**Background**

University labs and robotics courses need a small indoor robot that their own software can drive. They want to mount instruments on it, and also have it fetch objects from the floor. The product is a differential drive research robot base with a gripper at the front. A small sheet-metal and machine shop will make it. It has no money for moulds and assembles at a bench with hand tools.

**Goals**

- Carry 17 kg spread over a flat deck, or 2.5 kg in the gripper.
- Grip objects up to 190 mm wide that stand on the floor, raise them at least 80 mm, and keep hold if the power fails.
- Reach 1 m/s and climb a 1:12 ramp with the deck load. Cross a 15 mm door sill empty.
- Turn on the spot in a passage 800 mm wide.
- Sense obstacles ahead, behind and to the sides from 0.2 to 4 m, with the gripper in any position.
- Cut all drives with one push button, without relying on software.
- Let the user change batteries by hand, without tools. A battery put in the wrong way must cause no short circuit.

**Constraints**

- Volume: 400 a year. Factory cost: at most €2,500.
- Footprint with gripper: at most 650 x 420 mm. Deck surface: at most 270 mm above the floor.
- Mass with batteries: at most 20 kg.
- Power comes from the 12 V, 7.2 Ah sealed lead-acid blocks that labs already stock: 151 x 65 x 94 mm, 100 mm over the tabs, 2.45 kg each.
- The host computer connects through a 9-pin RS-232 socket, the charger through a 5.5 x 2.1 mm plug.
- Use is indoors and dry, at 5 to 40 °C.

# The design

**What the loads ask for**

I budget 15.05 kg for the robot. My sum of the parts comes nearer 16.8 kg, so I use that figure until one is weighed. With 17 kg on the deck, 33.8 kg must climb the ramp. That takes 33.8 x 9.81 x 0.083 = 27.5 N, or 2.7 N m at a wheel radius of 97.5 mm, plus rolling drag.

The sill is the peak case. I estimate the empty robot's mass centre at 59 mm behind the axle, which puts about 119 N on the driven wheels. If both meet a 15 mm edge together, the lever is 52 mm and they need at most 6.2 N m.

The gripper sets the third case. Its load hangs ahead of every wheel and tries to tip the robot forward.

**A load that hangs ahead of the wheels**

The two driven wheels stand near the middle, so the robot turns in little room, and one caster trails behind them. A second caster under the nose would stop the tipping. But the body is rigid. With a caster 100 mm ahead of the axle and the other 211 mm behind it, the foot of a 1:12 ramp would lift the driven wheels 5.7 mm off the floor. I leave it out and balance the load with batteries.

A 2.5 kg load in the middle of the paddles is 277 mm ahead of the axle and pulls with 6.8 N m. The robot's weight resists with 16.8 x 9.81 x 0.059 = 9.7 N m. This needs three batteries, side by side at the tail. I estimate that one would balance only 1.1 kg and two 2.3 kg. The tray under them is 2 mm steel, which adds weight where it helps.

**Wheels that don't hang on the gearbox**

Each wheel has a 12 V gearmotor of 38.3:1. It gives 67 mN m x 38.3 x 0.73 = 1.9 N m rated and 4.2 N m at the 7 A current limit. The pair gives 3.8 and 8.4 N m, enough for the ramp, but only 6% over what the caster needs at the sill. The two motors lie end to end on the axle line, with 14.8 mm between their tails.

A wheel put straight on the motor shaft would be cheaper, but the tyre's middle is 45.6 mm from the gearhead's face. I add a 12 mm stainless axle in two 6901 bearings, in a housing that reaches into the wheel's dish. The overhang from the outer bearing is then 15 mm. At 166 N a wheel, half the laden weight, the axle sees 2.5 N m there, or 15 MPa.

**A low caster under the batteries**

A catalogue plate caster stands 95 to 105 mm high, and the tray's underside is at 83 mm. Using one would raise batteries, sonars and deck by 12 to 22 mm. I buy only the 75 mm wheel and fold a 2.5 mm steel fork for it. The swivel bearing sits in a milled mount, partly within the tray's thickness.

**Batteries put in the wrong way**

The batteries slide in from the rear against sprung contacts, which are pressed in by 4 mm of their 6.5 mm stroke. Each slot has its own 15 A fuse. Rails between the tabs hold the cases down and refuse a battery that is upside down.

The hinged door is the rear stop. It has a 4 mm rubber pad and a welded brace, 8 mm wide and 4 mm thick, along its top edge. The brace stands only 4 mm ahead of the pad. The tabs are 8 mm in from the end of the case, so those of a battery put in backward stay about 4 mm clear.

**Lift and grip without brakes**

A belt lift would drop its load when the power goes, unless it had a brake. I use Tr8x2 lead screws. At 45% efficiency they shouldn't run back.

- **Lift:** an 8 W, 35:1 motor and 2:1 step-up gears give 120 N. Load and moving parts weigh 36 N. The housing and the 90 mm stroke leave only 23.5 mm between the centres of the guide bushes, so their friction adds 26 N, or 63 N at worst. The total is 62 to 99 N.
- **Grip:** one screw with right-hand and left-hand threads moves both paddles. A load that can fall on a foot needs twice its weight, 2 x 24.5 = 49 N. The same motor at 20:1 would close faster, but hold only 28 N at its rated torque and 38 N at its peak, so the lift's 35:1 motor goes in here too. It gives 56 N a paddle, and bush friction leaves 35 N of squeeze. Neoprene pads with a friction of 0.7 then hold 2 x 0.7 x 35 = 49 N. The motor closes at its peak, with 48 N of squeeze, so the screw locks in 2 x 0.7 x 48 = 67 N. Each paddle moves at 20 mm/s.

Fully raised, the gripper's highest point is at 193 mm. The openings of the front sonars begin at 193.5 mm.

**Sheet, bar and no moulds**

A moulded body would suit thousands a year. At 400, the body is 1.6 mm 5052 aluminium, laser-cut, folded and powder-coated, with pressed-in nuts. This asks for an inside bend radius equal to the sheet, and for relief cuts beside flanges. The deck is 3 mm plate. Most parts that locate bearings, rods or lead screws are milled or turned from 6061, so their seats can be cut in few set-ups. Axles, kingpin and pinions are stainless steel, and guide rods are cut from ground shafting. The nose skid is turned from acetal, which is kinder to a lab's floor than metal. Pads and insulating films are die-cut with adhesive backs.

Motors, lead screws, bearings, bushes, tyres, hinges, latch, switches and the sixteen ultrasonic transducers are bought.

**Leads that move**

The gripper's flat cable rolls in loops of 12 mm radius at the lift and 9.6 mm at the paddles. Its strands are 0.05 mm thick, so they strain by 0.05/24 = 0.21% and 0.26%. Each loop is clipped at both ends. A sleeve guards the cable where it passes the lift's slot.

**Building and opening it**

Motors, axles and housings go into the welded chassis first. The battery bay follows from the rear with its caster and boards, then the rear sonars, batteries and door. A long driver reaches the door's hinge screws through the open front, so nose and front sonars come later. The nose skid goes on between these two, with its screw from above. Deck and wheels follow. The gripper is built as a unit and goes on last, on two pins and four screws.

For service, four screws free the rear deck, which opens to 105° on a strap.

**Check against the brief**

- **Deck load, 17 kg:** covered by the drive sums; deck stiffness to be tested.
- **Gripper load, 2.5 kg:** balanced at standstill, with all three batteries in. The pads' friction is to be tested: the 67 N of hold counts on 0.7, and twice the 24.5 N needs 49 / (2 x 48) = 0.51.
- **Object width and lift:** met, 215 mm for the 190 asked and 90 mm for the 80. The paddles go down to 24 mm above the floor.
- **Hold without power:** expected from the screws; creep under vibration to be tested.
- **Speed:** met, 705°/s at the wheel is 1.2 m/s, for 1 m/s.
- **Ramp and sill:** torque is enough on the ramp, 2.7 N m plus drag against 3.8 N m rated and 8.4 N m at the peak. The sill isn't shown: the caster needs about 7.9 of the 8.4 N m, on an estimated mass centre, and a tyre grip of about 80.5 / 104.4 = 0.77. Both are to be tested before release. If torque falls short, 45:1 gearmotors would give 9.9 N m and still 1.02 m/s; if grip does, the tyres need a softer tread.
- **Turning:** met, a 698 mm circle with the paddles open, in 800 mm.
- **Obstacle sensing:** range to be tested, and also whether the raised gripper returns false echoes, as it ends only 0.5 mm below the openings. The sonars face every 20° ahead and behind, but leave 40° steps toward the sides. The same test must show whether obstacles go unseen there; if so, each corner needs another sonar.
- **Stop button:** it clears a hardware latch that cuts all four drives; to be tested.
- **Battery change:** met, by a hand latch and pull tabs. A battery that is upside down is refused, and one put in backward touches no contact.
- **Footprint and deck height:** met, 589 x 381 mm within 650 x 420 and 241 mm under 270.
- **Mass:** met on the estimate of 16.8 kg; the limit is 20 kg.
- **Battery, host and charger fit:** met, with slots 67 mm wide and 95.5 mm high (102 mm over the tabs), a DE-9 socket and a 5.5 x 2.1 socket.
- **Temperature:** to be tested.
- **Cost:** not costed; parts and hours must be priced against the €2,500 before release. Folded sheet, no moulds and bought drives serve it.

The main weakness is tipping. With 2.5 kg in the paddles, I estimate that the robot tips at 1.1 m/s² or down a 6.5° slope. With the load near the tips, this falls to 0.8 m/s² and 4.9°. The controller must therefore ramp gently, at 0.3 m/s², and the robot mustn't back over a sill while it carries. Even so, braking down a 1:12 ramp comes to 9.81 x 0.083 + 0.3 = 1.1 m/s². So a skid stands under the nose, 120 mm ahead of the axle. It ends 20 mm above the floor, 5 mm clear of the sill, and meets the floor when the robot has tipped by about 10°. I estimate that the mass centre is then still 8 mm behind the axle, so on a level floor the robot drops back onto its caster; on a ramp it can stay on the skid, so it must keep its nose uphill there while it carries. The load must travel at least 70 mm up, or it meets the floor first. Whether skid and nose take the blow is to be tested. The wheels have no brake and coast after a stop, so the robot can roll on a ramp. Each wheel drive needs a spring-applied brake that gives well over half of the ramp's 2.7 N m without power, as it must also stop a loaded robot that is already rolling down. Its place has to be worked out, with 14.8 mm between the motors' tails, and so has a soft enough stop for a loaded gripper.

**Open points**

The need for wheel brakes, with a soft enough stop for a loaded gripper, is missed. The model that follows doesn't have them yet, and they hold up its release.

design.py (build123d, millimetres) builds the pieces and their assembly, and ends with product, the parts list, where each made piece names the folder of its shop programs. Its other words: bodies: what moves as one, the first standing still; joins: how the copies of a body hold; joints: a tree, each at 0 in the pose drawn; stops: copies that meet at the end of a range; couples: gears, screws, belts and cables; followers: pushed along until they touch; rolls: how it runs on the floor; cables: drawn only; order: each copy with the way it comes from, and how far; show: about six seconds of the product at work; along: threaded on before the wire is fixed; slings: cloth or cord fast to two bodies; carries: the load of its use; yearly: how many are made in a year; spec: the ratings, loads, sizes and flows of such a product; drives: what moves each axis; tools: tool points with their payload; unit: two parts of one bought reducer or screw; tolerances: datums, sizes and fits that matter, by piece. Part 1 of 4:

FILE: design.py
"""The origin lies on the floor under the middle of the axle; +x is the tail, -y the robot's left.
Body sheets are built about that origin. Lift, beam, wheel and sonar pieces have their own."""
from collections import namedtuple
from functools import cache
from math import acos, cos, degrees, hypot, pi, radians, sin, sqrt, tan

from build123d import *
from build123d import SkipClean


# ---------------------------------------------------------------- body
SHEET = 1.6                      # body sheet; every inside bend radius equals its sheet
HALF = 135                       # half the body's width
INSIDE = HALF - SHEET
FLOOR_Z = 66
DECK_Z, DECK_T = 241, 3
TOP_Z = DECK_Z - DECK_T
TUB_FRONT, TUB_REAR = -43, 133
BAND_Z, BAND_H = 188, 50
TUB_LIP, FRONT_FLANGE, REAR_FLANGE = 18, 36, 22
FRONT_FLANGE_Z, REAR_FLANGE_Z = (160, BAND_Z - 2 * SHEET), (104, 230)
SHELF_W, SHELF_L, SHELF_SCREW_X, DRIVER_HOLE = 20, 18, -11, 8            # shelves under the front sonar
NOSE_TOP, DOOR_TOP = BAND_Z - 0.4, BAND_Z - 2                            # the door swings under the rear sonar
NOSE_X, NOSE_HALF, NOSE_CORNER_X = -132, 86, -94
NOSE_TAB_Y, NOSE_TAB_W, NOSE_TAB_L = 71, 16, 13
NOSE_PORT = (-52, -10, 84, 158)  # cable hole, y and z from and to
SKID_X, SKID_D, SKID_Z = NOSE_X + 12, 20, 20   # its foot passes 5 over a 15 mm sill
GRILLE_Z, GRILLE_PITCH, GRILLE_SLOT = 127, 5.2, 2.6
GRILLE_ROWS = (22.5, 22, 20.5, 18, 13.5)   # half lengths from the middle row outward
GRILLE_MID, GRILLE_WEB = 5.5, 2
TAIL_X, TAIL_HALF, TAIL_CORNER_X = 217.5, 102, 182.5
CASTER_ARCH_HALF, CASTER_ARCH_Z = 76, 100
DOOR_AXIS = (135, -HALF)
DOOR_SEAM = 0.7                  # each side of the axis
DOOR_OPEN = 140.6                # its side comes to lie on the left tyre
DOOR_HINGE_Z, DOOR_HINGE_HOLES_Z, DOOR_HINGE_SCREW_Y = (108, 182), (134, 174), -123
HANDLE_Z, HANDLE_HALF, HANDLE_REACH, HANDLE_D, HANDLE_BEND = 133, 57, 34, 8, 12
FERRULE_FLOOR, WIRE_CLIP_H, LEAF_T, LATCH_PIVOT = 1.5, 6, 1.2, 5
SWITCH_X, SWITCH_Z, SWITCH_HOLES, JACK_Z = 158, 160, 28.5, 120
PLATE_T, DOOR_PAD_T = 0.8, 4
BRACE_X, BRACE_W, BRACE_T = 152, 8, 4   # the door's brace: it starts behind the hinge and stands only 4 ahead of the pad
LATCH_X, LATCH_Z, LATCH_OPEN = 122, 126, 70

# side panels, about the axle
PANEL_X, PANEL_Z, PANEL_ARC = (44, 121), (40.5, 132.5), 92
PANEL_HOLES = [(49.5, 127), (114.5, 127), (49.5, 87), (114.5, 47)]
BUTTONS = [(x, 82) for x in (68.5, 79, 98, 108.5)]       # aux 1, aux 2, reset, motors
LAMPS = [(x, 92) for x in (68.5, 79, 88.5, 108.5)] + [(98, 92), (68, 104.5), (68, 118)]
HOST_PORT, BUZZER = (80, 111.5), (101.5, 117)
DE9_CUTOUT, DE9_POSTS, UNC_4_40 = (21.5, 11.4, 3), 25, 2.85   # IEC 60807-3 rear mounting: 20.5 x 11.4 over its round corners
WELD_LAP = 16
PANEL_POSTS, PANEL_POST_L = [(88.5, 81), (107, 103)], 10

# deck
DECK_HALF, DECK_WAIST = 190.5, 164
DECK_NOSE, DECK_TAIL = -180, 267
DECK_HINGE_X, DECK_HINGE_RISE, DECK_SEAM = 23.5, 1.5, 0.9
DECK_OPEN = 105                                           # its stay holds it there, clear of the harness
STAY_X, STAY_Y, STAY_W, STAY_T, STAY_EYE = 70, 108.5, 8, 0.8, 6
DECK_HINGE_Y, DECK_HINGE_L, DECK_HINGE_HOLES = 65.5, 65, (8.5, 25.5)
DECK_SCREW_Y, DECK_SCREW_X = 125.5, (-24, 46, 116)
RIM_SCREWS = [(-17, 128), (-101, 67.5)]                   # from the sonar housing's back
HAND_SLOT = (99.5, 148, 63, 19)                           # x, y, length, width
DECK_SPARE_HOLES = [(145, 12), (139, -109)]
DECK_PORT_X, DECK_PORT_HALF, BEZEL_T = -1, 27, 3
CLIP_SCREW_X, HARNESS_D, SERIAL_T = -11.5, 4.5, 1.8
P_CLIP_REACH, P_CLIP_RISE, SERIAL_CLIP = 11, 6, (10, 9.4)
EDGE_STRIP, SERIAL_DIP = (46, 2, 0.5), 6                  # the strip's length, lip and wall, and how far the ribbon swings down to pass it

# sonar
FACET_ANGLES = (50, 30, 10)
FACET = HALF / sum(cos(radians(a)) for a in FACET_ANGLES)
SIDE_FACET = 49.6
SONAR_HOLE, SONAR_Z = 39, 25
RIM_W = 17
SONAR_SCREW_Y, SONAR_SCREW_Z = 118, (203, 222)

# battery bay
BATTERY = (151, 65, 94)          # 12 V 7.2 Ah block, 100 over its tabs; a slot takes 67 x 95.5, and 102 over the tabs
BATTERY_X, TRAY_Z, TRAY_T, SLOT_W = 61, 83, 2, 67
TRAY_TOP, TRAY_EDGE_Z, GUARD_T = TRAY_Z + TRAY_T, 69, 0.5
BATTERY_Z = TRAY_TOP + GUARD_T
SLOTS_Y = [k * (SLOT_W + SHEET) for k in (-1, 0, 1)]
BAY_HALF = 1.5 * SLOT_W + SHEET
BOX_X, BOX_WING_X, BOX_FOOT = (52, 131), 210, 118
BOX_FACE_X, BOX_FACE_Z = 46.8, 150
TRAY_SCREW_X, TRAY_SCREW_Z = (72, 120, 195), 75
FOOT_SCREW_X, FOOT_SCREW_Y = (62, 118), 111.5
DIVIDER_TABS, DIVIDER_POST, TAB_L = (80, 190), 91, 16
TERMINAL_Y, TERMINAL_H = 22, 6
GUARD, GUARD_X, SONAR_GUARD_HALF = (76, 60), 93, 100      # films under the box's roof and the rear sonar's floor
LINER, LINER_X = (152, 62), BATTERY_X + 1                 # film on the tray
RAIL, RAIL_X, RAIL_RAMP = (60, 8, 6.5), (60, 136), (15, 3)   # length, width and depth of a hold-down
BARREL_D, BARREL_L, BARREL_CLEAR = 4.6, 11, 1             # the contacts' barrels lie above the rails' underside, so no case reaches them
TERMINAL_Z = BAND_Z - GUARD_T - RAIL[2] + BARREL_CLEAR + BARREL_D / 2
PULL_TAB_W, PULL_TAB_T, PULL_TAB_TOP, PULL_TAB_DROP = 20, 0.25, 40, 40

# wheels and caster
AXLE_Z, TYRE_R, TYRE_W, TRACK = 97.5, 97.5, 47, 334
RIM_WIDTH, RIM_R, RIM_SEAT_R, RIM_BORE_R, RIM_LIP, RIM_EDGE = 38, 54, 51, 44.5, 3, 1
RIM_RING_BORE_R, RIM_RING_T, RIM_SCREW_R, RIM_LEAD_IN = 43, 2, 47.5, 3   # the inner lip is a ring of its own
SPOKES, SPOKE_W, SPOKE_Z, HUB_R, SPOKE_FILLET = 6, 7, (13, 35), 16.5, 3.2
WHEEL_TURN = 5
KNOBS, KNOB_H = 40, 2.8
WHEEL_Y = (TRACK - RIM_WIDTH) / 2
MOUNT_T, MOUNT_HALF, SPIGOT_H = 12, 29, 3.6
MOUNT_Y = INSIDE - MOUNT_T
MOTOR_PCD, HOUSING_PCD, MOUNT_FOOT_X, MOUNT_FOOT_Y = 42, 48, 12, 126
AXLE_D, AXLE_Y, COLLAR_D, COLLAR_L, MOTOR_SHAFT_D = 12, 125, 18, 11, 8
WHEEL_BEARING, SPACER_L = (12, 24, 6), 6                  # 6901
SEAT_GRIP, TYRE_STRETCH = 0.01, 1                         # inner rings are pressed on (k5); the tyre is 2% under its rim
SEAT_PLAY = 0.01                                          # outer rings slide in (H7)
WHEEL_END_PLAY, END_PLAY_BAND = 0.2, 0.05                 # the outer rings float between spigot and shoulder; plus or minus on each face that sets it
SPACER_D, SPACER_BORE = 15, 12.1
BEARING_Y = INSIDE + SPIGOT_H
HOUSING_L, HOUSING_D, HOUSING_FLANGE = 22, 32, (60, 4)
HOUSING_DEPTH = BEARING_Y - HALF + 2 * WHEEL_BEARING[2] + SPACER_L + WHEEL_END_PLAY
AXLE_L, AXLE_BORE = 57.5, 19
WHEEL_WASHER = (6.4, 17, 3)                               # DIN 7349: thick, as it spans the wheel's bore
BOLT_RELIEF = (6.4, 4)                                    # ahead of the axle's thread, so that the wheel bolt stretches over 7.5 mm
KEY, KEY_Y = (3, 14), 172                                 # DIN 6885 A 3x3x14
MOTOR_KEY, MOTOR_KEY_Y = (3, 10), AXLE_Y + COLLAR_L / 2   # DIN 6885 A 3x3x10, a size up as on such gearmotors: 125 MPa at the peak
KEYSEAT, KEYWAY = 1.8, 1.4
CASTER_X, CASTER_TRAIL, CASTER_R = 181, 30, 37.5
CASTER_SWING = 62                                         # radius that is kept free round the swivel
CASTER_MOUNT, CASTER_HOLES, CASTER_BOSS_D = (50, 118, 3.5), (18, 52), 30
SWIVEL_BEARING, SWIVEL_LIP = (15, 24, 7), 1               # 3802, double row
SWIVEL_GRIP, SWIVEL_BAND = 0.02, (-0.008, 0.002)          # the caster hangs on this fit when the robot is lifted
SWIVEL_Z = TRAY_TOP - SWIVEL_LIP - SWIVEL_BEARING[2]
KINGPIN_SHOULDER, KINGPIN_L = (17.5, 1), 7.8
FORK_T, FORK_GAP, CROWN_X = 2.5, 30, (-12, 9)
CROWN_Z = SWIVEL_Z - KINGPIN_SHOULDER[1]

# lift, about the middle of its lower rear edge
LIFT = Pos(NOSE_X, 0, 56)
GRIP_SHEET, BACK_T, END_T = 2, 3, 6
CHANNEL_ROOM = 0.2                                        # a side, where a block lies between the bends of a folded shell
LIFT_D, LIFT_HALF, LIFT_H = 55, 60, 131.5
LIFT_FLANGE_HALF, LIFT_FLANGE_Z, LIFT_MOUNT_Y, LIFT_MOUNT_Z, LIFT_PIN_Z = 80, (2, 113), 72, (22, 108), 65
LIFT_SLOT_Y, LIFT_SLOT_Z = (26, 53), (7, 110)
LIFT_FRONT_SCREW, LIFT_SIDE_X, LIFT_SIDE_Z = (31, 118), -11.5, (4.5, 119)
LIFT_BACK_Y, LIFT_BACK_Z, LIFT_LUG_X = 41, (5, 120), -16
LIFT_SCREW_X, LIFT_ROD_Y, LIFT_MOTOR_ANGLE = -41, 42, 45
LIFT_POSTS = [(-10, -5), (-10, 42)]
LIFT_DOWN, LIFT_UP = 63, 27
BOSS_Z = (END_T + LIFT_DOWN, LIFT_H - END_T - LIFT_UP)
CARRIAGE_Z, ARM_Z, FLAG_Z, FLAG_Y = (80, 90), (71, 82), (82, 86), (-23.5, -19.5)
BOSS_R, LOOM_PAD_Z, PLATE_FLOOR = 6.5, 74, 2
ARM_INNER_Y = LIFT_ROD_Y - BOSS_R - 0.2
ARM_Y, ARM_W, ARM_X = 44.5, 15, -56
HANGER_T, HANGER_SCREW_Z, HANGER_HOLE_Y = 3, 106, 3.75

# beam, about the middle of its screw
BEAM = Pos(-209, 0, 112)
BEAM_HALF, BEAM_FRONT, BEAM_WAIST, BEAM_BACK, BEAM_Z, BEAM_NOTCH = 154, -18, 20.5, 46, (-28, 36), 61
BEAM_IN_Z = (BEAM_Z[0] + GRIP_SHEET, BEAM_Z[1] - GRIP_SHEET)
BEAM_IN_X, END_Y = BEAM_FRONT + GRIP_SHEET, BEAM_HALF - END_T
GRIP_TRAVEL = 107.5
TONGUE_Y, TONGUE_Z, TONGUE_X = (15, 21), (-6, 8), -46
WINDOW_Y, WINDOW_Z = (14, TONGUE_Y[1] + GRIP_TRAVEL), (-19, 23)
ROD_Z, ROD_D, ROD_CHAMFER, BUSH = (27.5, -17.5), 6, 0.4, (6, 8, 6)
BUSH_GRIP, BUSH_PLAY = 0.05, 0.1                          # pressing a bush in takes its grip off its play, and leaves 0.05
END_PLAY = 0.3                                            # of screws and rods; it takes up the shells' hole pitch
END_SCREW_Y, END_SCREW_Z, END_LUG_H, END_ROUND = 143.5, (29, -21), 8.5, 5
RIB_Y, RIB_T, DOUBLER_T = 6, 6, 3
DOUBLER_SCREWS = [(-10.5, -8), (-10.5, 25), (12, -8), (12, 25)]
BRACKET_X, BRACKET_T, BRACKET_H = (-10.5, 9.5), 6, 18
SLIDER_T, SLIDER_HALF, SLIDER_BOSS_Y = 10, 11.5, (9.5, 39.5)
LEDGE_X, LEDGE_Z = 17.5, -6                               # the slider's ledge for the loom
OPEN_SWITCH_X, OPEN_LUG_Z = 10, (9, 14)                   # the open switch lies above the loom's lane
GRIP_MOTOR_ANGLE, GRIP_POSTS = 20, [(38, 29), (30, -18)]
PADDLE_X, PADDLE_Z, PADDLE_Y, PADDLE_WALL = (-113, -23), (-25, 11), (7, 26.5), 2
PAD_T, FILM_T, FACE_T = 2, 0.5, 3
TONGUE_HOLES = [(-28.5, 1), (-41.5, 1)]
FACE_POSTS = [(-106.5, 3), (-106.5, -17.5), (-28.5, -18.5)]
BEAM_EYES = [(-98, -7), (-54, -7)]                        # the two light beams
TOP_CLIP = (11, 58)                                       # x and y of the screws that hold the loom under the beam's top

# The gripper's loom: high-flex flat cable, twelve AWG 28 cores of 40 strands 0.05 across, in FEP. Each rolling loop is clipped at both ends.
# The lift's loop rolls at R 12 and the paddles' at R 9.6, which strains the strands 0.21 and 0.26%
RIBBON_T, CLIP_W, CLIP_T, CLIP_GRIP = 0.7, 5, 2, 0.1
WIDE_CLIP, NARROW_CLIP = (8, 8.4), (4.5, 4.4)             # from the screw to the ribbon's middle, and the room for the ribbon
LOOM_Y, FLOOR_CLIP_Y, SLIDER_CLIP = -30.7, 74, (-8.7, -13)
BOARD_CLIP_Z, CARRIAGE_CLIP_Z = 63, 77.5
LOOP_SPARE = 1                                            # of straight leg beyond the fixed clip, at the end of the stroke
SLEEVE, SLEEVE_L, SLEEVE_WALL = (5, 2.2), 15, 0.4         # round the loom's two halves, one on the other, where it passes the lift's slot
SLEEVE_X, SLEEVE_RUN = -44.5, 5.5                         # where the sleeve begins, and the length in which the halves come together before it
PADDLE_PLUG, PADDLE_PLUG_AT = (9, 8, 4), (-35, -1.5)

# both screw drives
LEAD, SCREW_D, JOURNAL_D, SCREW_BEARING = 2, 8, 5, (5, 13, 4)   # Tr8x2 in 695 bearings
RUN_OUT = 4                                               # of bare journal between the thread and the far bearing
NUT_FLANGE, NUT_BARREL, NUT_HOLE_R = (22, 3.5), 10.2, 8
MODULE, PINION_TEETH, GEAR_TEETH, GEAR_W, GEAR_HUB, GEAR_NOSE, BACKLASH = 0.8, 20, 40, 4, (12, 5), (7.4, 1), 0.08
CENTRES = MODULE * (PINION_TEETH + GEAR_TEETH) / 2
SHAFT_OFFSET, POST_H, POST_R, MOTOR_PLATE_T = 5.5, 12, 4.5, 2
PILOT_D, PILOT_HOLE, SMALL_THREAD_L = 10, 10.2, 4         # face of a 30 mm gearmotor: pilot 10 +-0.15, three M3 4 deep

# boards: outline (x and y, from and to), mounting holes and sockets
PCB, POST_L, PLUNGER_HOLE = 1.6, 8, 2.2
POWER_BOARD, POWER_POSTS = (-38, 38, -56, 56), [(x, y) for x in (-33, 33) for y in (-51, 51)]
CONTROL_BOARD, CONTROL_POSTS = (-38, 38, -40, 40), [(x, y) for x in (-33, 33) for y in (-35, 35)]
SONAR_BOARD, SONAR_POSTS = (-30, 30, -55, 55), [(x, y) for x in (-25, 25) for y in (-50, 50)]
CONTACT_BOARD, CONTACT_POSTS = (-97, 97, -34, 3), [(x, -12) for x in (-90, -33, 33, 90)]
SLOT_FUSES, FUSE_WINDOW = [(y - 6, -14) for y in SLOTS_Y], (12, 21)
PANEL_BOARD = (61, 114, 75.5, 128)
GRIPPER_BOARD, GRIPPER_POSTS = (10.5, 50, 7.5, 124.5), [(44.5, 17), (44.5, 107.5)]
Family = namedtuple("Family", "pitch rows margin width header mated")
FAMILIES = {"VH": Family(3.96, 1, 3.9, 8.5, 9.4, 16.5), "XH": Family(2.5, 1, 4.9, 5.8, 7, 9.8), "PH": Family(2, 1, 3.9, 4.5, 6, 8),
            "PHD": Family(2, 2, 3.9, 5, 6.5, 8.8), "IDC": Family(2.54, 2, 10.2, 8.9, 9.1, 13),    # JST series and DIN 41651 box headers
            "XT60": Family(7.2, 1, 8.3, 8.1, 16, 24)}
HEAVY_PINS = {"VH": 1.7, "XT60": 4.5}
Socket = namedtuple("Socket", "family ways x y turn under", defaults=(0, False))
SONAR_SOCKETS = [(6, 50, 0), (-12, 50, 0), (-25, 24, 90), (-25, 8, 90)]
SOCKETS = {
    "Contact board": {"battery": Socket("XT60", 2, 14, -19)},
    "Power board": {"battery": Socket("XT60", 2, -22, -46.5, 270), "switch": Socket("VH", 4, 18, -50), "left motor": Socket("VH", 2, -31, -18, 90),
                    "right motor": Socket("VH", 2, -31, 16, 90), "gripper": Socket("XH", 2, -32, 39, 90), "accessory": Socket("XH", 4, -14, 50),
                    "controller": Socket("XH", 14, 32, -14, 90)},
    "Controller board": {"power": Socket("XH", 14, 0, 35), "gripper": Socket("IDC", 20, -31, -12, 90), "left encoder": Socket("PH", 4, -33, 12, 90),
                         "right encoder": Socket("PH", 4, -33, 24, 90), "front sonar": Socket("IDC", 10, 31, -16, 90), "rear sonar": Socket("IDC", 10, 31, 14, 90),
                         "panel": Socket("PHD", 14, -15, -35), "accessory": Socket("PH", 10, 12, -35), "serial": Socket("IDC", 10, -12, 24)},
    "Sonar board": {"bus": Socket("IDC", 10, 23, 33, 90),
                    **{f"sonar {k}": Socket("XH", 2, *p) for k, p in enumerate(SONAR_SOCKETS + [(x, -y, turn) for x, y, turn in SONAR_SOCKETS[::-1]], 1)}},
    "Panel board": {"controller": Socket("PHD", 14, 91, 111, 90, True)},
    "Gripper board": {"signals": Socket("IDC", 20, 44, 84.5, 90, True), "power": Socket("XH", 2, 33, 40, 90, True),
                      "lift motor": Socket("PH", 2, 14.5, 96, 90), "beam": Socket("PHD", 12, 33, 51)}}
LIMIT_Z = (FLAG_Z[0] - LIFT_DOWN, FLAG_Z[1] + LIFT_UP)
LIMIT_T, LIMIT_PINS, LIMIT_PIN_HOLE = 5.8, [(-4.6 + 5.08 * k, -9.2) for k in (-1, 0, 1)], 1.2
LIMIT_HOLE = 2.1                 # plain, for M2 through-screws
LEVER_PIVOT, LEVER_SWING = (-10, -1.4), 15

PITCH = {2: 0.4, 2.5: 0.45, UNC_4_40: 0.635, 3: 0.5, 4: 0.7, 6: 1}
CLEAR = {2: 2.4, 2.5: 2.9, 3: 3.4, 4: 4.5, 6: 6.6}
CLINCH_HOLE = 4.2                # for M3 self-clinching nuts and standoffs
LOCK_WASHER = {3: (6, 0.4), 4: (8, 0.5), 6: (11, 0.7)}   # captive, ribbed and conical: across, and thick when pressed flat
X, Y, Z = Vector(1, 0, 0), Vector(0, 1, 0), Vector(0, 0, 1)
BOTH = (-1, 1)


# ================================================================ features
def spot(point, way, across=None):
    """A place on a face; its z points out of the work."""
    return Plane(origin=point, z_dir=way, x_dir=across).location


def polar(r, angle, about=(0, 0)):
    return about[0] + r * cos(radians(angle)), about[1] + r * sin(radians(angle))


def outline(*corners):
    """A face from corners (x, y) or (x, y, radius)."""
    points, ends = [Vector(*c[:2]) for c in corners], []
    for i, c in enumerate(corners):
        p, r = points[i], c[2] if len(c) > 2 else 0
        a, b = (points[i - 1] - p).normalized(), (points[(i + 1) % len(points)] - p).normalized()
        half = radians(a.get_angle(b)) / 2
        ends.append((p + a * (r / tan(half)), p + (a + b).normalized() * (r / sin(half) - r), p + b * (r / tan(half))) if r else (p,))
    edges = []
    for this, after in zip(ends, ends[1:] + ends[:1]):
        if len(this) == 3:
            edges.append(Edge.make_three_point_arc(*this))
        if (after[0] - this[-1]).length > 1e-6:
            edges.append(Edge.make_line(this[-1], after[0]))
    face = Face(Wire(edges))
    return face if face.normal_at().Z > 0 else -face


def rect(x0, x1, y0, y1, r=0):
    return outline((x0, y0, r), (x1, y0, r), (x1, y1, r), (x0, y1, r))


def around(x, y, w, h, r=0):
    return rect(x - w / 2, x + w / 2, y - h / 2, y + h / 2, r)


def disc(x, y, d):
    return Face(Wire.make_circle(d / 2, Plane((x, y, 0))))


def mirrored(half):
    """Corners on one side of the x axis, followed by their images."""
    return [*half, *[(c[0], -c[1], *c[2:]) for c in reversed(half) if abs(c[1]) > 1e-6]]


def inset(path, gap):
    """The open path moved to its left."""
    points = [Vector(*p[:2]) for p in path]
    left = [Z.cross(b - a).normalized() for a, b in zip(points, points[1:])]
    moved = [p + (m + n) * (gap / (1 + m.dot(n))) for p, m, n in zip(points, left[:1] + left, left + left[-1:])]
    return [(p.X, p.Y) for p in moved]


def folded(path, t):
    """The section of a sheet that is bent along the path and lies to its left."""
    points, other = [Vector(*p) for p in path], inset(path, t)
    turns = [0, *[1 if (b - a).cross(c - b).Z > 0 else -1 for a, b, c in zip(points, points[1:], points[2:])], 0]
    radius = {0: 0, 1: 2 * t, -1: t}
    return outline(*[(*p, radius[k]) for p, k in zip(path, turns)], *[(*p, radius[-k]) for p, k in zip(other[::-1], turns[::-1])])


def pad(axis, faces, start, end, mode=Mode.ADD):
    """Extrudes faces along "x" (drawn in y, z), "y" (in x, z), "z" (in x, y) or a plane's normal."""
    plane = {"x": Plane.YZ, "y": Plane.XZ, "z": Plane.XY}[axis] if isinstance(axis, str) else axis
    low, high = sorted((-start, -end) if isinstance(axis, str) and axis == "y" else (start, end))
    faces = [f for shape in (faces if isinstance(faces, list) else [faces]) for f in shape.faces()]
    extrude([f.moved(plane.offset(low).location) for f in faces], high - low, dir=plane.z_dir, mode=mode)


def cut(axis, faces, start, end):
    pad(axis, faces, start, end, Mode.SUBTRACT)


def turned(*corners, mode=Mode.ADD):
    """Revolves corners (radius, z) about z."""
    revolve(outline(*corners).moved(Plane.XZ.location), Axis.Z, mode=mode)


def punch(spots, d, depth):
    """Round holes that are cut with the blank."""
    add([Solid.make_cylinder(d / 2, depth, Plane((0, 0, -depth))).moved(s) for s in spots], mode=Mode.SUBTRACT)


Drilled = namedtuple("Drilled", "at way kind d depth through mouth")
HOLE_TABLE = []                  # every machined hole of the pieces built so far


def drill(spots, d, depth, kind="drill", through=True, mouth=0):
    """Machined holes of kind drill, tap, ream or seat (flat-bottomed); mouth is the diameter of a 90 degree countersink."""
    core = d - PITCH[d] if kind == "tap" else d
    wall = [(mouth / 2, 0), (d / 2, (d - mouth) / 2)] if mouth else [(d / 2, 0)]
    wall.append((d / 2, -depth))
    floor = depth
    if not through and kind != "seat":
        floor = depth + (2 * PITCH[d] if kind == "tap" else 0)
        wall += [(core / 2, -depth), (core / 2, -floor)] if kind == "tap" else []
        floor += 0.3 * core
    tool = Solid.revolve(outline((0, 0), *wall, (0, -floor)).moved(Plane.XZ.location), 360, Axis.Z)
    add([tool.moved(s) for s in spots], mode=Mode.SUBTRACT)
    HOLE_TABLE.extend(Drilled(s.position, s.z_axis.direction, kind, d, depth, through, mouth) for s in spots)


def countersink(spots, size, depth):
    drill(spots, CLEAR[size], depth, mouth=round(2.24 * size, 2))   # ISO 10642


def tap(spots, size, depth, through=False):
    drill(spots, size, depth, "tap", through)


def deeper(spots, by):
    return [s * Pos(0, 0, -by) for s in spots]


def behind(spots, by):
    """The same places on the far face of work that is so thick."""
    return [s * Pos(0, 0, -by) * Rot(180, 0, 0) for s in spots]


def on(frame, spots):
    return [frame * s for s in spots]


def upright(points, z=0):
    return [Pos(x, y, z) for x, y in points]


def hexagon(flats):
    return outline(*[polar(flats / sqrt(3), 60 * k) for k in range(6)])


# ================================================================ places
SONARS = [Pos(TUB_FRONT, 0, BAND_Z), Pos(TUB_REAR, 0, BAND_Z) * Rot(0, 0, 180)]
AXES = [spot((0, s * MOUNT_Y, AXLE_Z), s * Y, -s * X) for s in BOTH]      # on each gearhead's face, z outward, y up
ROTORS = [AXES[0] * Rot(0, 0, -WHEEL_TURN), AXES[1]]
PANELS = [spot((0, y, AXLE_Z), -Y, X) for y in (-INSIDE, HALF)]
FRAMES = [spot((0, y, AXLE_Z), -Y, X) for y in (SHEET - INSIDE, INSIDE)]
DECK_HINGES = [Pos(DECK_HINGE_X, s * DECK_HINGE_Y, DECK_Z + DECK_HINGE_RISE) for s in BOTH]
LATCH = Pos(LATCH_X, HALF, LATCH_Z)
CASTER = Pos(CASTER_X, 0, 0)
CASTER_WHEEL = spot((CASTER_X + CASTER_TRAIL, 0, CASTER_R), Y)
POWER = Pos(91, 42, BAND_Z + POST_L)
CONTROL = Pos(91, -58, BAND_Z + POST_L)
SONAR_PCB = Pos(-50, 0, POST_L)
CONTACT = spot((BOX_FACE_X + 6 + PCB, 0, TERMINAL_Z), -X, -Y)
PANEL_PCB = PANELS[0] * Pos(0, 0, SHEET - PANEL_POST_L - PCB)
GRIPPER_PCB = spot((-POST_L, 0, 0), -X, -Y)
LIFT_DRIVE = Pos(LIFT_SCREW_X, 0, END_T) * Rot(0, 0, LIFT_MOTOR_ANGLE)     # on the end plate, x toward the motor
GRIP_DRIVE = spot((0, -END_Y, 0), Y, (cos(radians(GRIP_MOTOR_ANGLE)), 0, sin(radians(GRIP_MOTOR_ANGLE))))
DRIVES = [LIFT * LIFT_DRIVE, BEAM * GRIP_DRIVE]
MOTOR_FACE = Pos(CENTRES + SHAFT_OFFSET, 0, POST_H + MOTOR_PLATE_T) * Rot(0, 180, 0)   # x toward the screw
MOTOR_SHAFT = MOTOR_FACE * Pos(SHAFT_OFFSET, 0, 0) * Rot(0, 0, 180 / GEAR_TEETH)
GEAR = MOTOR_SHAFT * Pos(0, 0, 4)
PINION = Pos(0, 0, GEAR_NOSE[1] + GEAR_W + GEAR_HUB[1]) * Rot(180, 0, 0)
SMALL_MOTOR_HOLES = [polar(12.5, a) for a in (-30, 90, 210)]
PLUG = spot((6, -40, 263), (4, -44, 17))
SERIAL_PLUG = spot((70, -14, 284), (1, -5, 4), (0, 4, 5))
HANK = spot((62, 9, 262), (0, 0, 1), (6, -1, 0))                           # the ribbon's spare length, tied up on the deck
SONAR_PCBS = [s * SONAR_PCB for s in SONARS]
BOARDS = {"Contact board-1": CONTACT, "Power board-1": POWER, "Controller board-1": CONTROL, "Sonar board-1": SONAR_PCBS[0], "Sonar board-2": SONAR_PCBS[1],
          "Panel board-1": PANEL_PCB, "Gripper board-1": LIFT * GRIPPER_PCB}
CONNECTORS = {}                  # piece: [(board, name, socket, place)]
for board, frame in BOARDS.items():
    for name, s in SOCKETS[board[:-2]].items():
        seat = Pos(s.x, s.y, 0 if s.under else PCB) * Rot(0, 0, s.turn) * Rot(180 * s.under, 0, 0)
        CONNECTORS.setdefault(f"{s.family} connector {s.ways}-way", []).append((board, name, s, frame * seat))


def along_axis(frames, y):
    return [f * Pos(0, 0, y - MOUNT_Y) for f in frames]


def band_path():
    """The outer face of a sonar band, from one end to the other."""
    half = [(0, HALF), (-SIDE_FACET, HALF)]
    for angle in FACET_ANGLES:
        half.append((half[-1][0] - FACET * sin(radians(angle)), half[-1][1] - FACET * cos(radians(angle))))
    return mirrored(half)


def facet(a, b, z):
    """The middle of the outer face between two corners, x along it and y up."""
    a, b = Vector(*a, z), Vector(*b, z)
    return spot((a + b) / 2, (b - a).cross(Z), b - a)


FACETS = [facet(a, b, SONAR_Z) for a, b in zip(band_path(), band_path()[1:])]
NOSE_PATH = mirrored([(TUB_FRONT - 0.4, HALF), (NOSE_CORNER_X, HALF), (NOSE_X, NOSE_HALF)])
DOOR_PATH = mirrored([(DOOR_AXIS[0] + DOOR_SEAM, -HALF), (TAIL_CORNER_X, -HALF), (TAIL_X, -TAIL_HALF)])

# where the screws stand, each on the face that its head bears on
NOSE_FLOOR_SCREWS = [spot((NOSE_X + 12, s * 35, FLOOR_Z), -Z) for s in BOTH]
SKID_SCREW = Pos(SKID_X, 0, FLOOR_Z + 2 * SHEET)
NOSE_TAB_SCREWS = [spot((NOSE_X - 7.5, s * NOSE_TAB_Y, BAND_Z - SHEET), -Z) for s in BOTH]
SONAR_SCREWS = [spot((SHEET, s * SONAR_SCREW_Y, z - BAND_Z), X) for s in BOTH for z in SONAR_SCREW_Z]
SHELF_SCREWS = upright([(SHELF_SCREW_X, s * (HALF - FRONT_FLANGE + SHELF_W / 2)) for s in BOTH], SHEET)
RING_SCREWS = behind(upright([polar(RIM_SCREW_R, 360 / SPOKES * k) for k in range(SPOKES)], RIM_LIP), RIM_RING_T)
JACK_POSTS = upright([(0, s * DE9_POSTS / 2) for s in BOTH])
PANEL_SCREWS = [spot((x, s * HALF, AXLE_Z + z), s * Y) for s in BOTH for x, z in PANEL_HOLES]
SIDE_CLIP_SCREWS = [spot((3, s * HALF, 214), s * Y, -Z) for s in BOTH]
DECK_CLIP_SCREWS = [Pos(CLIP_SCREW_X, 0, DECK_Z) * Rot(0, 0, 90)]
TUB_DECK_SCREWS = [Pos(x, s * DECK_SCREW_Y, DECK_Z) for x in DECK_SCREW_X for s in BOTH]
RIM_DECK_SCREWS = [Pos(TUB_FRONT + x, s * y, DECK_Z) for x, y in RIM_SCREWS for s in BOTH]
LEAF_SCREWS = {k: [h * Pos(k * DECK_HINGE_HOLES[0], s * DECK_HINGE_HOLES[1], -DECK_HINGE_RISE) for h in DECK_HINGES for s in BOTH] for k in BOTH}
FOOT_SCREWS = [spot((x, s * FOOT_SCREW_Y, FLOOR_Z), -Z) for x in FOOT_SCREW_X for s in BOTH]
TRAY_SCREWS = [spot((x, s * (BAY_HALF + SHEET), TRAY_SCREW_Z), s * Y) for x in TRAY_SCREW_X for s in BOTH]
KINGPIN = CASTER * Pos(0, 0, CROWN_Z)
CASTER_BOLT = CASTER_WHEEL * Pos(0, 0, FORK_GAP / 2 + FORK_T)
STAY_STUD = spot((STAY_X, STAY_Y, DECK_Z), -Z)
STAY_SCREW = spot((TUB_REAR, STAY_Y, SONAR_SCREW_Z[1]), -X)
CASTER_STUDS = [spot((CASTER_X + a * CASTER_HOLES[0], s * CASTER_HOLES[1], TRAY_TOP), -Z) for a in BOTH for s in BOTH]
MOUNT_FOOT_SCREWS = [spot((s * MOUNT_FOOT_X, FLOOR_Z - AXLE_Z, MOUNT_FOOT_Y - MOUNT_Y), -Y) for s in BOTH]
MOTOR_SCREWS = upright([polar(MOTOR_PCD / 2, a) for a in (30, 150, 270)], MOUNT_T - 5)
HOUSING_SCREWS = upright([polar(HOUSING_PCD / 2, a) for a in (90, 210, 330)], HALF - MOUNT_Y + HOUSING_FLANGE[1])
DOOR_HINGE_SCREWS = [spot((TUB_REAR - SHEET, DOOR_HINGE_SCREW_Y, z), -X) for z in DOOR_HINGE_HOLES_Z]
DOOR_STUDS = [spot((145, -HALF, z), Y) for z in DOOR_HINGE_HOLES_Z]
DOOR_FLOOR_SCREWS = [spot((x, s * HALF, 75), s * Y) for s in BOTH for x in (145, 174)]
HANDLE_SCREWS = [spot((TAIL_X - SHEET, s * HANDLE_HALF, HANDLE_Z), -X) for s in BOTH]
SWITCH_SCREWS = [spot((SWITCH_X, -HALF - PLATE_T, SWITCH_Z + s * SWITCH_HOLES / 2), -Y) for s in BOTH]
SWITCH = spot((SWITCH_X, -INSIDE, SWITCH_Z), -Y, X)
JACK = spot((SWITCH_X, -HALF - PLATE_T, JACK_Z), -Y, Z)
LATCH_SCREWS = [spot((LATCH_X + x, HALF + 1.5, LATCH_Z), Y) for x in (-15, -8)]
KEEPER_SCREWS = [spot((LATCH_X + x, INSIDE, LATCH_Z), -Y) for x in (27, 34)]
GRIPPER_SCREWS = [spot((-BACK_T, s * LIFT_MOUNT_Y, z), -X) for s in BOTH for z in LIFT_MOUNT_Z]
GRIPPER_PINS = [spot((-BACK_T, s * LIFT_MOUNT_Y, LIFT_PIN_Z), -X) for s in BOTH]
LIFT_FRONT_SCREWS = [spot((-LIFT_D, s * LIFT_FRONT_SCREW[0], LIFT_FRONT_SCREW[1]), -X) for s in BOTH]
LIFT_SIDE_SCREWS = [[spot((LIFT_SIDE_X, s * LIFT_HALF, z), s * Y) for s in BOTH] for z in LIFT_SIDE_Z]
LIFT_BACK_SCREWS = [[spot((0, s * LIFT_BACK_Y, z), X) for s in BOTH] for z in LIFT_BACK_Z]
LIFT_POST_SCREWS = upright(LIFT_POSTS, END_T + POST_H + MOTOR_PLATE_T)
LIFT_NUT = Pos(LIFT_SCREW_X, 0, CARRIAGE_Z[1]) * Rot(0, 0, 90)
LIFT_RODS = upright([(LIFT_SCREW_X, s * LIFT_ROD_Y) for s in BOTH])
HANGERS = [spot((ARM_X, s * ARM_Y, 0), -X, -Y) for s in BOTH]
HANGER_SCREWS = upright([(s * HANGER_HOLE_Y, sum(ARM_Z) / 2) for s in BOTH], HANGER_T)
BRACKETS = [Pos(0, s * ARM_Y, BEAM_Z[1]) for s in BOTH]
BRACKET_END = (LIFT.position - BEAM.position).X + ARM_X - HANGER_T
BRACKET_FOOT_SCREWS = upright([(x, 0) for x in BRACKET_X], BRACKET_T)
BRACKET_SCREW = spot((BRACKET_END - 3, 0, (LIFT.position - BEAM.position).Z + HANGER_SCREW_Z - BEAM_Z[1]), -X)
END_SCREWS = {s: [spot((BEAM_FRONT, s * END_SCREW_Y, z), -X) for z in END_SCREW_Z] for s in BOTH}
RIB_FRONT_SCREWS = [spot((BEAM_FRONT, RIB_Y, 27), -X), spot((10, RIB_Y, BEAM_Z[0]), -Z)]
RIB_BACK_SCREWS = [spot((BEAM_WAIST, RIB_Y, z), X) for z in (22, -8)]
DOUBLER_SPOTS = upright(DOUBLER_SCREWS, BEAM_Z[1])
ROD_SCREWS = [spot((0, BEAM_HALF - 2.2, z), Y) for z in ROD_Z]
GRIP_POST_SCREWS = [spot((x, POST_H + MOTOR_PLATE_T - END_Y, z), Y) for x, z in GRIP_POSTS]
GRIP_NUTS = [spot((0, s * (TONGUE_Y[0] + SLIDER_T), 0), s * Y, X + Z) for s in BOTH]
NUT_SCREWS = upright([(s * NUT_HOLE_R, 0) for s in BOTH], NUT_FLANGE[1])
OPEN_SWITCH = spot((OPEN_SWITCH_X, TONGUE_Y[0] + SLIDER_T + GRIP_TRAVEL, OPEN_LUG_Z[1]), Z, -X)
LIMIT_HOLES = behind(upright([(-1.5, -5.2), (-8, -5.2)]), 0)
OPEN_SWITCH_SCREWS = on(OPEN_SWITCH, behind(LIMIT_HOLES, LIMIT_T))
LIFT_SWITCHES = [Pos(-sum(FLAG_Y) / 2, z, PCB + LIMIT_T) * Rot(0, 0, turn) * Rot(0, 180, 0) for z, turn in zip(LIMIT_Z, (0, 180))]   # pins down
LIFT_SWITCH_SCREWS = [s * hole for s in LIFT_SWITCHES for hole in behind(LIMIT_HOLES, LIMIT_T + PCB)]
LIMIT_SWITCHES = [*on(LIFT * GRIPPER_PCB, LIFT_SWITCHES), BEAM * OPEN_SWITCH]
# each ribbon clip lies on its face, with its tongue along x
CARRIAGE_CLIP = spot((LIFT_SCREW_X + BOSS_R, LOOM_Y + WIDE_CLIP[0], CARRIAGE_CLIP_Z), X, -Y)
BOARD_CLIP = spot((WIDE_CLIP[0] - LOOM_Y, BOARD_CLIP_Z, PCB), Z, -X)
LOOM_SLEEVE = spot((SLEEVE_X, SLEEVE[0] / 2 - ARM_INNER_Y, LOOM_PAD_Z - SLEEVE[1] / 2), -X, -Y)   # in the corner of the carriage's pad and left arm, y up
TOP_CLIPS = [spot((TOP_CLIP[0], s * TOP_CLIP[1], BEAM_IN_Z[1]), -Z, X) for s in BOTH]
FLOOR_CLIPS = [spot((TOP_CLIP[0] + 2 * NARROW_CLIP[0], s * FLOOR_CLIP_Y, BEAM_IN_Z[0]), Z, -X) for s in BOTH]
SLIDER_CLIPS = [spot((SLIDER_CLIP[0], s * TONGUE_Y[0], SLIDER_CLIP[1]), -s * Y, Z) for s in BOTH]
LEDGE_CLIPS = [spot((TOP_CLIP[0], s * (TONGUE_Y[0] + SLIDER_T / 2), LEDGE_Z), -Z, X) for s in BOTH]
SERIAL_CLAMP = behind(DECK_CLIP_SCREWS, DECK_T)[0]
HARNESS_CLAMP = SERIAL_CLAMP * Pos(0, 0, CLIP_T + SERIAL_T - RIBBON_T) * Rot(0, 0, 180)
BEAM_CLIP_SCREWS = behind(TOP_CLIPS + FLOOR_CLIPS, GRIP_SHEET)
PADDLE_PLUGS = [spot((PADDLE_PLUG_AT[0], s * TONGUE_Y[0], PADDLE_PLUG_AT[1]), -s * Y, X) for s in BOTH]
TONGUE_SCREWS = {s: [spot((x, s * PADDLE_Y[1], z), s * Y) for x, z in TONGUE_HOLES] for s in BOTH}
FACE_SCREWS = {s: [spot((x, s * PADDLE_Y[1], z), s * Y) for x, z in FACE_POSTS] for s in BOTH}
PLUNGERS = [spot((y + s * TERMINAL_Y, 0, 0), -Z) for y in SLOTS_Y for s in BOTH]


def paddle_layer(side, y, t):
    """Where a flat piece, t thick and drawn in x and z, lies that begins y from the middle."""
    return BEAM * spot((0, y + t if side > 0 else -y, 0), -Y, X)


# ================================================================ body
def make_chassis():
    seam = DOOR_AXIS[0] - DOOR_SEAM
    with BuildPart() as chassis:
        section = [(TUB_LIP - HALF, TOP_Z), (-HALF, TOP_Z), (-HALF, FLOOR_Z), (HALF, FLOOR_Z), (HALF, TOP_Z), (HALF - TUB_LIP, TOP_Z)]
        pad("x", folded(section, SHEET), TUB_FRONT, seam)
        cut("y", rect(TUB_REAR, seam, REAR_FLANGE_Z[0], TOP_Z), -HALF, HALF)
        tongue = mirrored([(TUB_FRONT, 130), (NOSE_CORNER_X, 130, 3), (NOSE_X + 3, NOSE_HALF - 1, 3)])
        pad("z", outline(*tongue), FLOOR_Z, FLOOR_Z + SHEET)           # floor of the nose
        cut("z", disc(CASTER_X, 0, 2 * CASTER_SWING), FLOOR_Z, FLOOR_Z + SHEET)   # room for the caster's swing
        # end flanges, each between two reliefs
        for x, way, width, (low, high) in ((TUB_FRONT, 1, FRONT_FLANGE, FRONT_FLANGE_Z), (TUB_REAR, -1, REAR_FLANGE, REAR_FLANGE_Z)):
            cut("y", rect(x - 2 * way, x + 4.4 * way, low - SHEET, high + SHEET), -HALF, HALF)
            for s in BOTH:
                path = [(x + 8 * way, s * HALF), (x, s * HALF), (x, s * (HALF - width))]
                pad("z", folded(path[::s * way], SHEET), low, high)
        shelf = folded([(TUB_FRONT + SHEET, BAND_Z - 8), (TUB_FRONT + SHEET, BAND_Z), (TUB_FRONT - SHELF_L, BAND_Z)], SHEET)
        for s in BOTH:
            pad("y", shelf, s * (HALF - FRONT_FLANGE), s * (HALF - FRONT_FLANGE + SHELF_W))
        cut("x", disc(DOOR_HINGE_SCREW_Y, DOOR_HINGE_HOLES_Z[1], DRIVER_HOLE), TUB_FRONT, TUB_FRONT + SHEET)   # the driver's way to the door hinge
        cut("y", panel_face(0.3).moved(Pos(0, AXLE_Z)), -HALF, HALF)
        cut("y", disc(0, AXLE_Z, WHEEL_BEARING[1] + 0.4), -HALF, HALF)
        for axis in AXES:
            punch(on(axis, deeper(HOUSING_SCREWS, HOUSING_FLANGE[1]) + MOUNT_FOOT_SCREWS), CLEAR[4], SHEET)
        punch(on(SONARS[1], SONAR_SCREWS) + DOOR_HINGE_SCREWS, CLEAR[3], SHEET)
        punch(NOSE_FLOOR_SCREWS + FOOT_SCREWS + SIDE_CLIP_SCREWS, CLEAR[3], SHEET)
        punch(deeper([SKID_SCREW], SHEET), CLEAR[6], SHEET)
        punch(deeper(TUB_DECK_SCREWS, DECK_T) + deeper(LATCH_SCREWS, 1.5) + on(SONARS[0], deeper(SHELF_SCREWS, SHEET)), CLINCH_HOLE, SHEET)
    return chassis.part


def panel_face(grown=0):
    with BuildSketch() as face:
        add(rect(PANEL_X[0] - grown, PANEL_X[1] + grown, PANEL_Z[0] - grown, PANEL_Z[1] + grown, 1 + grown))
        Circle(PANEL_ARC - grown, mode=Mode.SUBTRACT)
    return face.sketch.face()


def make_panel_frame():          # behind each side panel; its wide laps take the spot welds, and its foot clears the latch's nuts
    front, rear, foot, top, notch = PANEL_X[0] - WELD_LAP, PANEL_X[1] + 6, PANEL_Z[0] - WELD_LAP, PANEL_Z[1] + 3.5, LATCH_X - 21
    with BuildPart() as frame:
        with BuildSketch():
            add(outline((front, foot), (notch, foot, 2), (notch, PANEL_Z[0] - 7, 2), (rear, PANEL_Z[0] - 7, 2), (rear, top, 2), (front, top, 2)))
            Circle(PANEL_ARC - WELD_LAP, mode=Mode.SUBTRACT)
        extrude(amount=SHEET)
        with BuildSketch():
            add(outline((47, 97), (47, 116), (61, 130), (103, 130), (118, 115), (118, 58), (103, 43), (57, 43), (57, 90)))
            Circle(PANEL_ARC + 3, mode=Mode.SUBTRACT)
        extrude(amount=SHEET, mode=Mode.SUBTRACT)
        punch(upright(PANEL_HOLES, SHEET), CLINCH_HOLE, SHEET)
    return frame.part


def make_blank_panel():
    with BuildPart() as panel:
        pad("z", panel_face(), 0, SHEET)
        punch(upright(PANEL_HOLES, SHEET), CLEAR[3], SHEET)
    return panel.part


def d_shell(long, short, r):
    return outline((-short / 2, -long / 2, r), (short / 2, 0.18 * short - long / 2, r), (short / 2, long / 2 - 0.18 * short, r), (-short / 2, long / 2, r))


def make_user_panel():
    with BuildPart() as panel:
        add(make_blank_panel())
        punch(upright(BUTTONS, SHEET), 6.6, SHEET)
        punch(upright(LAMPS, SHEET), 5.4, SHEET)
        punch(upright(PANEL_POSTS, SHEET), CLINCH_HOLE, SHEET)
        with BuildSketch():
            with Locations(HOST_PORT):                                 # DE-9 cut-out, open to the holes of its jack posts
                add(d_shell(*DE9_CUTOUT))
                SlotCenterToCenter(DE9_POSTS, 3.1, rotation=90)
            with Locations(BUZZER), GridLocations(3.4, 3.4, 3, 3):
                Circle(0.9)
        extrude(amount=SHEET, mode=Mode.SUBTRACT)
    return panel.part

def grille():
    slots = []
    for row in range(-4, 5):
        reach, z = GRILLE_ROWS[abs(row)], row * GRILLE_PITCH
        side = GRILLE_MID + GRILLE_WEB
        outer_rows = {4: [(-reach, reach)], 3: [(-reach, -GRILLE_WEB / 2), (GRILLE_WEB / 2, reach)]}
        spans = outer_rows.get(abs(row), [(-reach, -side), (-GRILLE_MID, GRILLE_MID), (side, reach)])
        slots += [rect(a, b, z - GRILLE_SLOT / 2, z + GRILLE_SLOT / 2, GRILLE_SLOT / 2) for a, b in spans]
    return slots


def make_nose():
    ledge, face = FLOOR_Z + SHEET, NOSE_X + SHEET
    with BuildPart() as nose:
        pad("z", folded(NOSE_PATH, SHEET), FLOOR_Z, NOSE_TOP)
        # foot that lies on the floor pan
        cut("x", rect(-50 - SHEET, 50 + SHEET, FLOOR_Z, ledge + 4.4), NOSE_X, face)
        pad("y", folded([(NOSE_X, ledge + 8), (NOSE_X, ledge), (NOSE_X + 20, ledge)], SHEET), -50, 50)
        # tabs under the sonar housing
        for y in (-NOSE_TAB_Y, NOSE_TAB_Y):
            cut("x", around(y, BAND_Z, NOSE_TAB_W + 2 * SHEET, 8.8), NOSE_X, face)
            pad("y", folded([(face, BAND_Z - 8), (face, BAND_Z), (NOSE_X - NOSE_TAB_L, BAND_Z)], SHEET), y - NOSE_TAB_W / 2, y + NOSE_TAB_W / 2)
        for a, b in (NOSE_PATH[1:3], NOSE_PATH[3:5]):
            cut(Plane(facet(a, b, GRILLE_Z)), grille(), -SHEET, 0)
        cut("x", rect(*NOSE_PORT, 4), NOSE_X, face)
        punch(NOSE_TAB_SCREWS, CLEAR[3], SHEET)
        punch([SKID_SCREW], CLEAR[6], SHEET)
        punch(deeper(NOSE_FLOOR_SCREWS, SHEET) + on(LIFT, deeper(GRIPPER_SCREWS, BACK_T)), CLINCH_HOLE, SHEET)
        punch(on(LIFT, deeper(GRIPPER_PINS, BACK_T)), 3.3, SHEET)
    return nose.part


def make_nose_skid():            # catches the robot when a load in the gripper tips it forward
    height = FLOOR_Z - SKID_Z
    with BuildPart() as skid:
        turned((0, 0), (SKID_D / 2, 0, 5), (SKID_D / 2, height), (0, height))
        tap([Pos(0, 0, height)], 6, 14)
    return skid.part


def make_sonar_band():
    with BuildPart() as band:
        pad("z", folded(band_path(), SHEET), 0, BAND_H)
        punch(FACETS, SONAR_HOLE, SHEET)
    return band.part


def band_inside(gap, x):
    """Corners of the room within the band, gap from its face, ending at x."""
    path = inset(band_path(), gap)
    return [(x, path[0][1]), *[(*p, SHEET) for p in path[1:-1]], (x, path[-1][1])]


def make_sonar_floor():
    half = INSIDE - 0.1
    with BuildPart() as floor:
        pad("z", outline(*band_inside(SHEET + 0.1, -8)), 0, SHEET)
        pad("y", folded([(-8, 0), (0, 0), (0, BAND_H - SHEET - 0.1)], SHEET), -half, half)
        cut("x", [around(s * 50, 27, 90, 28, 8) for s in BOTH], -SHEET, 0)      # cable ways
        cut("z", around(-50, 0, 38, 110, 8), 0, SHEET)                          # under the board
        punch(deeper(SONAR_SCREWS, SHEET) + on(SONARS[0].inverse(), deeper(NOSE_TAB_SCREWS, SHEET)), CLINCH_HOLE, SHEET)
        punch(on(SONAR_PCB, upright(SONAR_POSTS, SHEET - POST_L)), CLINCH_HOLE, SHEET)
        punch([SONARS[1].inverse() * STAY_SCREW], CLINCH_HOLE, SHEET)           # for the deck's stay
        punch(SHELF_SCREWS, CLEAR[3], SHEET)
    return floor.part


def make_sonar_rim():            # carries the deck
    with BuildPart() as rim:
        pad("z", outline(*band_inside(SHEET + 0.1, 0), *band_inside(RIM_W, 0)[::-1]), BAND_H - SHEET, BAND_H)
        punch(on(SONARS[0].inverse(), deeper(RIM_DECK_SCREWS, DECK_T)), CLINCH_HOLE, SHEET)
    return rim.part


def deck_half(corners, tip):
    """Half of the deck: straight sides from the hinge, closed by an arc through the tip."""
    x, y = corners[-1]
    with BuildSketch() as deck:
        add(outline(*mirrored(corners)))
        add(Face(Wire([Edge.make_three_point_arc((x, y), (tip, 0), (x, -y)), Edge.make_line((x, -y), (x, y))])))
        fillet([v for v in deck.vertices() if abs(v.X - x) < 0.1], 20)
    return deck.sketch.face()


def knuckle_notches():
    return [around(DECK_HINGE_X, s * DECK_HINGE_Y, 4.4, DECK_HINGE_L + 1) for s in BOTH]


def make_front_deck():
    with BuildPart() as deck:
        pad("z", deck_half([(DECK_HINGE_X - DECK_SEAM, DECK_HALF), (-64, DECK_HALF)], DECK_NOSE), TOP_Z, DECK_Z)
        cut("z", [*knuckle_notches(), rect(DECK_PORT_X, 40, -DECK_PORT_HALF, DECK_PORT_HALF, 3)], TOP_Z, DECK_Z)
        punch(DECK_CLIP_SCREWS, CLEAR[3], DECK_T)
        countersink(RIM_DECK_SCREWS + TUB_DECK_SCREWS[:2] + LEAF_SCREWS[-1], 3, DECK_T)
    return deck.part


def make_rear_deck():
    x, y, length, width = HAND_SLOT
    with BuildPart() as deck:
        side = [(DECK_HINGE_X + DECK_SEAM, DECK_HALF), (76, DECK_HALF, 30), (99, DECK_WAIST, 20), (190, DECK_WAIST)]
        pad("z", deck_half(side, DECK_TAIL), TOP_Z, DECK_Z)
        cut("z", [*knuckle_notches(), *[around(x, s * y, length, width, width / 2) for s in BOTH]], TOP_Z, DECK_Z)
        punch(upright(DECK_SPARE_HOLES, DECK_Z), 4.5, DECK_T)
        punch(behind([STAY_STUD], 0), 3, DECK_T)                               # a flush self-clinching stud for the stay
        countersink(TUB_DECK_SCREWS[2:] + LEAF_SCREWS[1], 3, DECK_T)
    return deck.part


def make_deck_stay():
    """A strap from the rear deck to the rear sonar's wall. It hangs in a bight, and is taut when the deck is open."""
    upper, lower = Vector(STAY_X + STAY_EYE, TOP_Z), Vector(TUB_REAR, STAY_SCREW.position.Z - STAY_EYE)
    hinge = Vector(DECK_HINGE_X, DECK_Z + DECK_HINGE_RISE)
    taut = (hinge + (upper - hinge).rotate(Axis.Z, DECK_OPEN) - lower).length
    bight = (upper.Y + lower.Y + lower.X - upper.X - taut) / 2 - 2 * STAY_T
    hanging = [(upper.X, TOP_Z - 2 * STAY_T), (upper.X, bight), (lower.X, bight), (lower.X, lower.Y + 2 * STAY_EYE)]
    with BuildPart() as stay:
        pad("y", folded(hanging, STAY_T), STAY_Y - STAY_W / 2, STAY_Y + STAY_W / 2)
        pad("y", outline((STAY_X - STAY_EYE, TOP_Z), (STAY_X - STAY_EYE, TOP_Z - STAY_T), (upper.X, TOP_Z - STAY_T), (upper.X, TOP_Z - 2 * STAY_T),
                         (upper.X + STAY_T, TOP_Z - 2 * STAY_T), (upper.X + STAY_T, TOP_Z, STAY_T)), STAY_Y - STAY_W / 2, STAY_Y + STAY_W / 2)
        punch(deeper([STAY_STUD], -DECK_T - STAY_T) + deeper([STAY_SCREW], -STAY_T), 3.2, STAY_T)
    return stay.part


def make_cable_bezel():
    with BuildPart() as bezel:
        pad("z", rect(DECK_PORT_X - 6, DECK_HINGE_X - 2.5, -DECK_PORT_HALF - 5, DECK_PORT_HALF + 5, 1), 0, BEZEL_T)
        cut("z", rect(DECK_PORT_X + 1, 40, 1 - DECK_PORT_HALF, DECK_PORT_HALF - 1, 3), 0, BEZEL_T)
    return bezel.part


def divider_slots(places):
    return [around(x, s * (SLOT_W + SHEET) / 2, TAB_L + 0.3, SHEET + 0.4) for x in places for s in BOTH]


def make_battery_box():
    wall, top, foot = BAY_HALF + SHEET, BAND_Z + SHEET, FLOOR_Z + 2 * SHEET
    with BuildPart() as box:
        pad("x", folded([(BOX_FOOT, foot), (wall, foot), (wall, top), (-wall, top), (-wall, foot), (-BOX_FOOT, foot)], SHEET), *BOX_X)
        wing = outline((BOX_X[1], TRAY_EDGE_Z + 2), (BOX_WING_X, TRAY_EDGE_Z + 2, 3), (BOX_WING_X, 125, 6), (BOX_X[1] + 8, 183, 6), (BOX_X[1], 183))
        for s in BOTH:
            pad("y", wing, s * BAY_HALF, s * wall)
        pad("y", folded([(BOX_X[0], top), (BOX_FACE_X, top), (BOX_FACE_X, BOX_FACE_Z)], SHEET), -97, 97)
        cut("y", rect(BOX_X[0] + 14, BOX_X[1] - 12, 104, 168, 8), -wall, wall)
        plug = SOCKETS["Contact board"]["battery"]                               # windows for the battery plug and the three fuses
        cut(Plane(CONTACT), [around(plug.x, plug.y, 19, 12, 2), *[around(*fuse, *FUSE_WINDOW, 2) for fuse in SLOT_FUSES]], 6, 6 + SHEET)
        cut("z", divider_slots([DIVIDER_POST]), BAND_Z, top)
        punch(TRAY_SCREWS, CLEAR[3], SHEET)
        punch(deeper(FOOT_SCREWS, SHEET) + on(CONTACT, upright(CONTACT_POSTS, PCB + 6)), CLINCH_HOLE, SHEET)
        punch(on(POWER, upright(POWER_POSTS, SHEET - POST_L)) + on(CONTROL, upright(CONTROL_POSTS, SHEET - POST_L)), CLINCH_HOLE, SHEET)
    return box.part


def make_battery_tray():         # of steel: it carries the batteries and the caster with no flange in the caster's swing
    top, front, rear, half = TRAY_TOP, BATTERY_X - 2 * TRAY_T, BATTERY_X + BATTERY[0], BAY_HALF - 0.05
    with BuildPart() as tray:
        pad("x", folded([(half, TRAY_EDGE_Z), (half, top), (-half, top), (-half, TRAY_EDGE_Z)], TRAY_T), BATTERY_X + 4, rear - 6)
        pad("y", folded([(front, top + 12), (front, TRAY_Z), (BATTERY_X + 4, TRAY_Z)], TRAY_T), -95, 95)
        for s in BOTH:
            pad("y", folded([(rear, top - 10), (rear, top), (rear - 6, top)], TRAY_T), s * CASTER_SWING, s * 95)
        pad("z", rect(rear - 6, rear, TRAY_T - CASTER_SWING, CASTER_SWING - TRAY_T), TRAY_Z, top)
        cut("z", [*divider_slots(DIVIDER_TABS), disc(CASTER_X, 0, CASTER_BOSS_D + 0.3)], TRAY_Z, top)
        punch(deeper(TRAY_SCREWS, SHEET + 0.05), CLINCH_HOLE, TRAY_T)
        punch(behind(CASTER_STUDS, 0), 4, TRAY_T)
    return tray.part


def make_terminal_guard():       # keeps a battery's tabs off the aluminium above them
    with BuildPart() as guard:
        pad("z", around(0, 0, *GUARD, 2), 0, GUARD_T)
    return guard.part


def make_sonar_guard():          # the same for the whole way out, to the band's edge
    with BuildPart() as guard:
        with BuildSketch():
            add(outline(*band_inside(0.1, 1)))
            Rectangle(2 * HALF, 2 * SONAR_GUARD_HALF, mode=Mode.INTERSECT)
        extrude(amount=-GUARD_T)
    return guard.part


def make_tray_liner():
    with BuildPart() as liner:
        pad("z", rect(0, LINER[0], -LINER[1] / 2, LINER[1] / 2, 2), 0, GUARD_T)
    return liner.part


def make_battery_rail():
    """Hangs between a battery's tabs. On a bump it stops the case short of the contacts, and the tabs short of the roof; a battery that is upside down can't pass."""
    (length, width, depth), (ramp, rise) = RAIL, RAIL_RAMP
    with BuildPart() as rail:
        pad("z", outline((0, 0), (0, -depth, 1), (length - ramp, -depth), (length, rise - depth, 1), (length, 0)), 0, width)
    return rail.part
